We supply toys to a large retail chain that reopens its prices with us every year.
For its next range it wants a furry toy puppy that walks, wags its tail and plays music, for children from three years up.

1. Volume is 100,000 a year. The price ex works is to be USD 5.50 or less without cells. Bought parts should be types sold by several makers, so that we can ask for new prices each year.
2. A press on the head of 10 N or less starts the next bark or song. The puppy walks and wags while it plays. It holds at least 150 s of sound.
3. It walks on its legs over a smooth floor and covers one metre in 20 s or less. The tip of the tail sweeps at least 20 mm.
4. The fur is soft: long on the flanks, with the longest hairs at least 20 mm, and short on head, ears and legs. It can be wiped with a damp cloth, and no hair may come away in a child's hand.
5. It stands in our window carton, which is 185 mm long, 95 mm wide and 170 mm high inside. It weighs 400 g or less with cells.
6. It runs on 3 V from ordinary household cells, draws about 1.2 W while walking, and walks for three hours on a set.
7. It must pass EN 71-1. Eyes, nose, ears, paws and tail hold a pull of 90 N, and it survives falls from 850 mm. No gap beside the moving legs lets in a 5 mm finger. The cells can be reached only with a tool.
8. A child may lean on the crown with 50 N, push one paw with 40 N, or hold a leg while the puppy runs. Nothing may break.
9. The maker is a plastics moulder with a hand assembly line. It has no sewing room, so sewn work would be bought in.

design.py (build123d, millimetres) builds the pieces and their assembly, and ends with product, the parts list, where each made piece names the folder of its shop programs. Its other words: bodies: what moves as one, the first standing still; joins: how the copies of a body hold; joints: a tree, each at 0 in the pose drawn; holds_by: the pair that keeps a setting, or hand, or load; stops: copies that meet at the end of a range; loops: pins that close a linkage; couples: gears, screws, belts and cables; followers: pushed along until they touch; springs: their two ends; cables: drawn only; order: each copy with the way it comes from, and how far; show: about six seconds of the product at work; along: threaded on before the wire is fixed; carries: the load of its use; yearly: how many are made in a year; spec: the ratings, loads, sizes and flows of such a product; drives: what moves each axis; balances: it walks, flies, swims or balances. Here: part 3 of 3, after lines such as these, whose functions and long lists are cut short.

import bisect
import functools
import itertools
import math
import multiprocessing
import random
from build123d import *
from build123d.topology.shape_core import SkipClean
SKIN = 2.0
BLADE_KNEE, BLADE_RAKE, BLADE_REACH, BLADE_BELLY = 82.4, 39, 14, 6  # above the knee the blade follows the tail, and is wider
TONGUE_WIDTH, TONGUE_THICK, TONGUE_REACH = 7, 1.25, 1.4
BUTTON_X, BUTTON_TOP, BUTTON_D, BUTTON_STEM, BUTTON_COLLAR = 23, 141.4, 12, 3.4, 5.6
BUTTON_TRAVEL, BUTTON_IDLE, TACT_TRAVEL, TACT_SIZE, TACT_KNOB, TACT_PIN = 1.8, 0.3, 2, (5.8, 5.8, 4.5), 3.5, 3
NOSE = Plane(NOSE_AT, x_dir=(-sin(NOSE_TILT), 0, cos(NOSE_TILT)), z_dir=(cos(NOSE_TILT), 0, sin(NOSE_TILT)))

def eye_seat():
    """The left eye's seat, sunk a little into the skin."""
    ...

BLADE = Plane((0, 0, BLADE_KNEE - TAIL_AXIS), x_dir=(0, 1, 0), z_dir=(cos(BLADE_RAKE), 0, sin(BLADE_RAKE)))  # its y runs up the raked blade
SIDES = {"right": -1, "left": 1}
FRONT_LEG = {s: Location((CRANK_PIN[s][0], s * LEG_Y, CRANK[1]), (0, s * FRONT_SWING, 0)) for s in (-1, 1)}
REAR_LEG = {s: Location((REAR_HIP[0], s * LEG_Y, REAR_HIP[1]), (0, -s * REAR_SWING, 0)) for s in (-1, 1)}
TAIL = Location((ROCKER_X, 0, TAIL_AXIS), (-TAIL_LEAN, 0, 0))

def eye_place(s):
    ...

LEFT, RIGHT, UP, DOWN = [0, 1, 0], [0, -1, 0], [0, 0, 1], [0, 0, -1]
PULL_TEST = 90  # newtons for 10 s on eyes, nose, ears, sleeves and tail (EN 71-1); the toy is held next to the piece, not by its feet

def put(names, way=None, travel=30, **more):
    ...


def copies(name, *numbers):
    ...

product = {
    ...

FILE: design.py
    "order": [
        {"group": "motor", "steps": [put("Motor-1, Motor rotor-1"), put("Motor pinion-1", LEFT, 8)]},
        {"group": "right crank", "steps": [put("Crank disc-1"), put("Crankshaft-1", LEFT, 8)]},
        {"group": "left chassis", "steps": [put("Left chassis-1"), put("Cell contact-2", RIGHT, 12)]},
        {"group": "right front leg", "steps": [put("Right front leg-1"), put("Leg sleeve-1", FRONT_LEG[-1].z_axis.direction, 55)]},
        {"group": "left front leg", "steps": [put("Left front leg-1"), put("Leg sleeve-2", FRONT_LEG[1].z_axis.direction, 55)]},
        {"group": "right rear leg", "steps": [put("Right rear leg-1"), put("Leg sleeve-3", REAR_LEG[-1].z_axis.direction, 55)]},
        {"group": "left rear leg", "steps": [put("Left rear leg-1"), put("Leg sleeve-4", REAR_LEG[1].z_axis.direction, 55), put("Tail rod-1", RIGHT, 6)]},
        {"group": "left shell", "steps": [put("Left trunk shell-1"), put("Board-1", RIGHT, 20), put(copies("Board screw", 1, 2), RIGHT, 20), put("Power switch-1, Power switch knob-1", RIGHT, 12)]},
        {"group": "right shell", "steps": [put("Right trunk shell-1"), put("Speaker-1", LEFT, 15)]},
        # the tail is injected round the rocker in its mould
        {"group": "tail", "steps": [put("Tail rocker-1"), put("Tail-1", in_place="poured")]},
        {"group": "door", "steps": [put("Battery door-1"), put("Door washer-1", UP, 6)]},
        {"group": "button", "steps": [put("Head button-1"), put("Button spring-1", DOWN, 14)]},
        *[{"group": f"{side} head core", "steps": [put(f"{side.title()} head core-1"), put(f"Eye-{k}", path=[list(eye_place(s).z_dir * -8), [0, -s * 12, 0]])]} for k, (side, s) in enumerate(SIDES.items(), 1)],
        {"group": "head", "steps": [put("@left head core"), put("Head switch-1, Head switch knob-1", RIGHT, 10), put("@button", RIGHT, 12), put("Nose-1", RIGHT, 15), put("@right head core", RIGHT, 15), put(copies("Head screw", 1, 2, 3), RIGHT, 35)]},
        put("Right chassis-1"), put("@right crank", RIGHT, 35), put("Clutch spring-1", LEFT), put("Output gear-1", LEFT, 16), put("Clutch hub-1", LEFT, 26),
        put(copies("Gear pin", 1, 2), LEFT, 8), put("Second gear-1", LEFT, 20), put("@motor", LEFT, 22), put("First gear-1", LEFT, 20),
        put("Cell contact-1", LEFT, 12), put("Bridge contact-1", LEFT, 12), put("Door nut-1", LEFT, 6),
        put("@left chassis", LEFT, 22), put(copies("Chassis screw", 1, 2, 3), RIGHT, 25), put("Crank disc-2", LEFT, 8),
        put("Side link-1", RIGHT, 8), put("@right front leg", RIGHT, 25), put("@right rear leg", RIGHT, 25), put(copies("Leg screw", 1, 2, 3, 4), RIGHT, 10),
        put("Side link-2", LEFT, 8), put("@left front leg", LEFT, 25), put("@left rear leg", LEFT, 25), put(copies("Leg screw", 5, 6, 7, 8), LEFT, 10),
        put("@tail", (-1, 0, 0), 6), put("@left shell", LEFT), put("@head", RIGHT), put("@right shell", RIGHT), put(copies("Trunk screw", 1, 2, 3), RIGHT, 35),
        # The skins go on by hand: their neck openings stretch 1.8 times over the head, the nose's opening 1.2 times over the nose
        put("Coat-1", UP, 130), put("Head skin-1", UP, 90), put("Left ear-1", LEFT, 15), put("Right ear-1", RIGHT, 15),
        put(copies("Cell", 1, 2), DOWN, 20), put("@door", path=[[TONGUE_REACH + 0.2, 0, 0], [0, 0, -10]]), put("Door screw-1", DOWN, 10),
    ],
    "show": [
        {"move": {"head button": BUTTON_TRAVEL}, "seconds": 0.5}, {"move": {"head button": 0}, "seconds": 0.4},
        {"move": {"crank": 3600}, "seconds": 5.2, "steady": True},
    ],
    "carries": [{"on": ["Head skin-1"], "newtons": 50}],  # a child leans on the crown; pressed on the muzzle, which overhangs the paws, it tips
    "spec": {"size": [160, 80, 150], "grams": 360, "volts": 3, "watts": 1.2, "use": "toy", "drop_mm": 850,
             "loads": [{"on": "Head skin-1", "newtons": 50, "way": DOWN, "at": [BUTTON_X, 0, BUTTON_TOP + SKIN]}, {"on": "Nose-1", "newtons": PULL_TEST, "way": list(NOSE.z_dir)},
                       {"on": "Eye-2", "newtons": PULL_TEST, "way": list(eye_seat().z_dir)}, {"on": "Tail-1", "newtons": PULL_TEST, "way": list(TAIL.z_axis.direction), "at": list((TAIL * Pos(BLADE.from_local_coords((0, BLADE_REACH, 0)))).position)},
                       {"on": "Left ear-1", "newtons": PULL_TEST, "way": LEFT}, {"on": "Leg sleeve-2", "newtons": PULL_TEST, "way": list(-FRONT_LEG[1].z_axis.direction)}]},
}
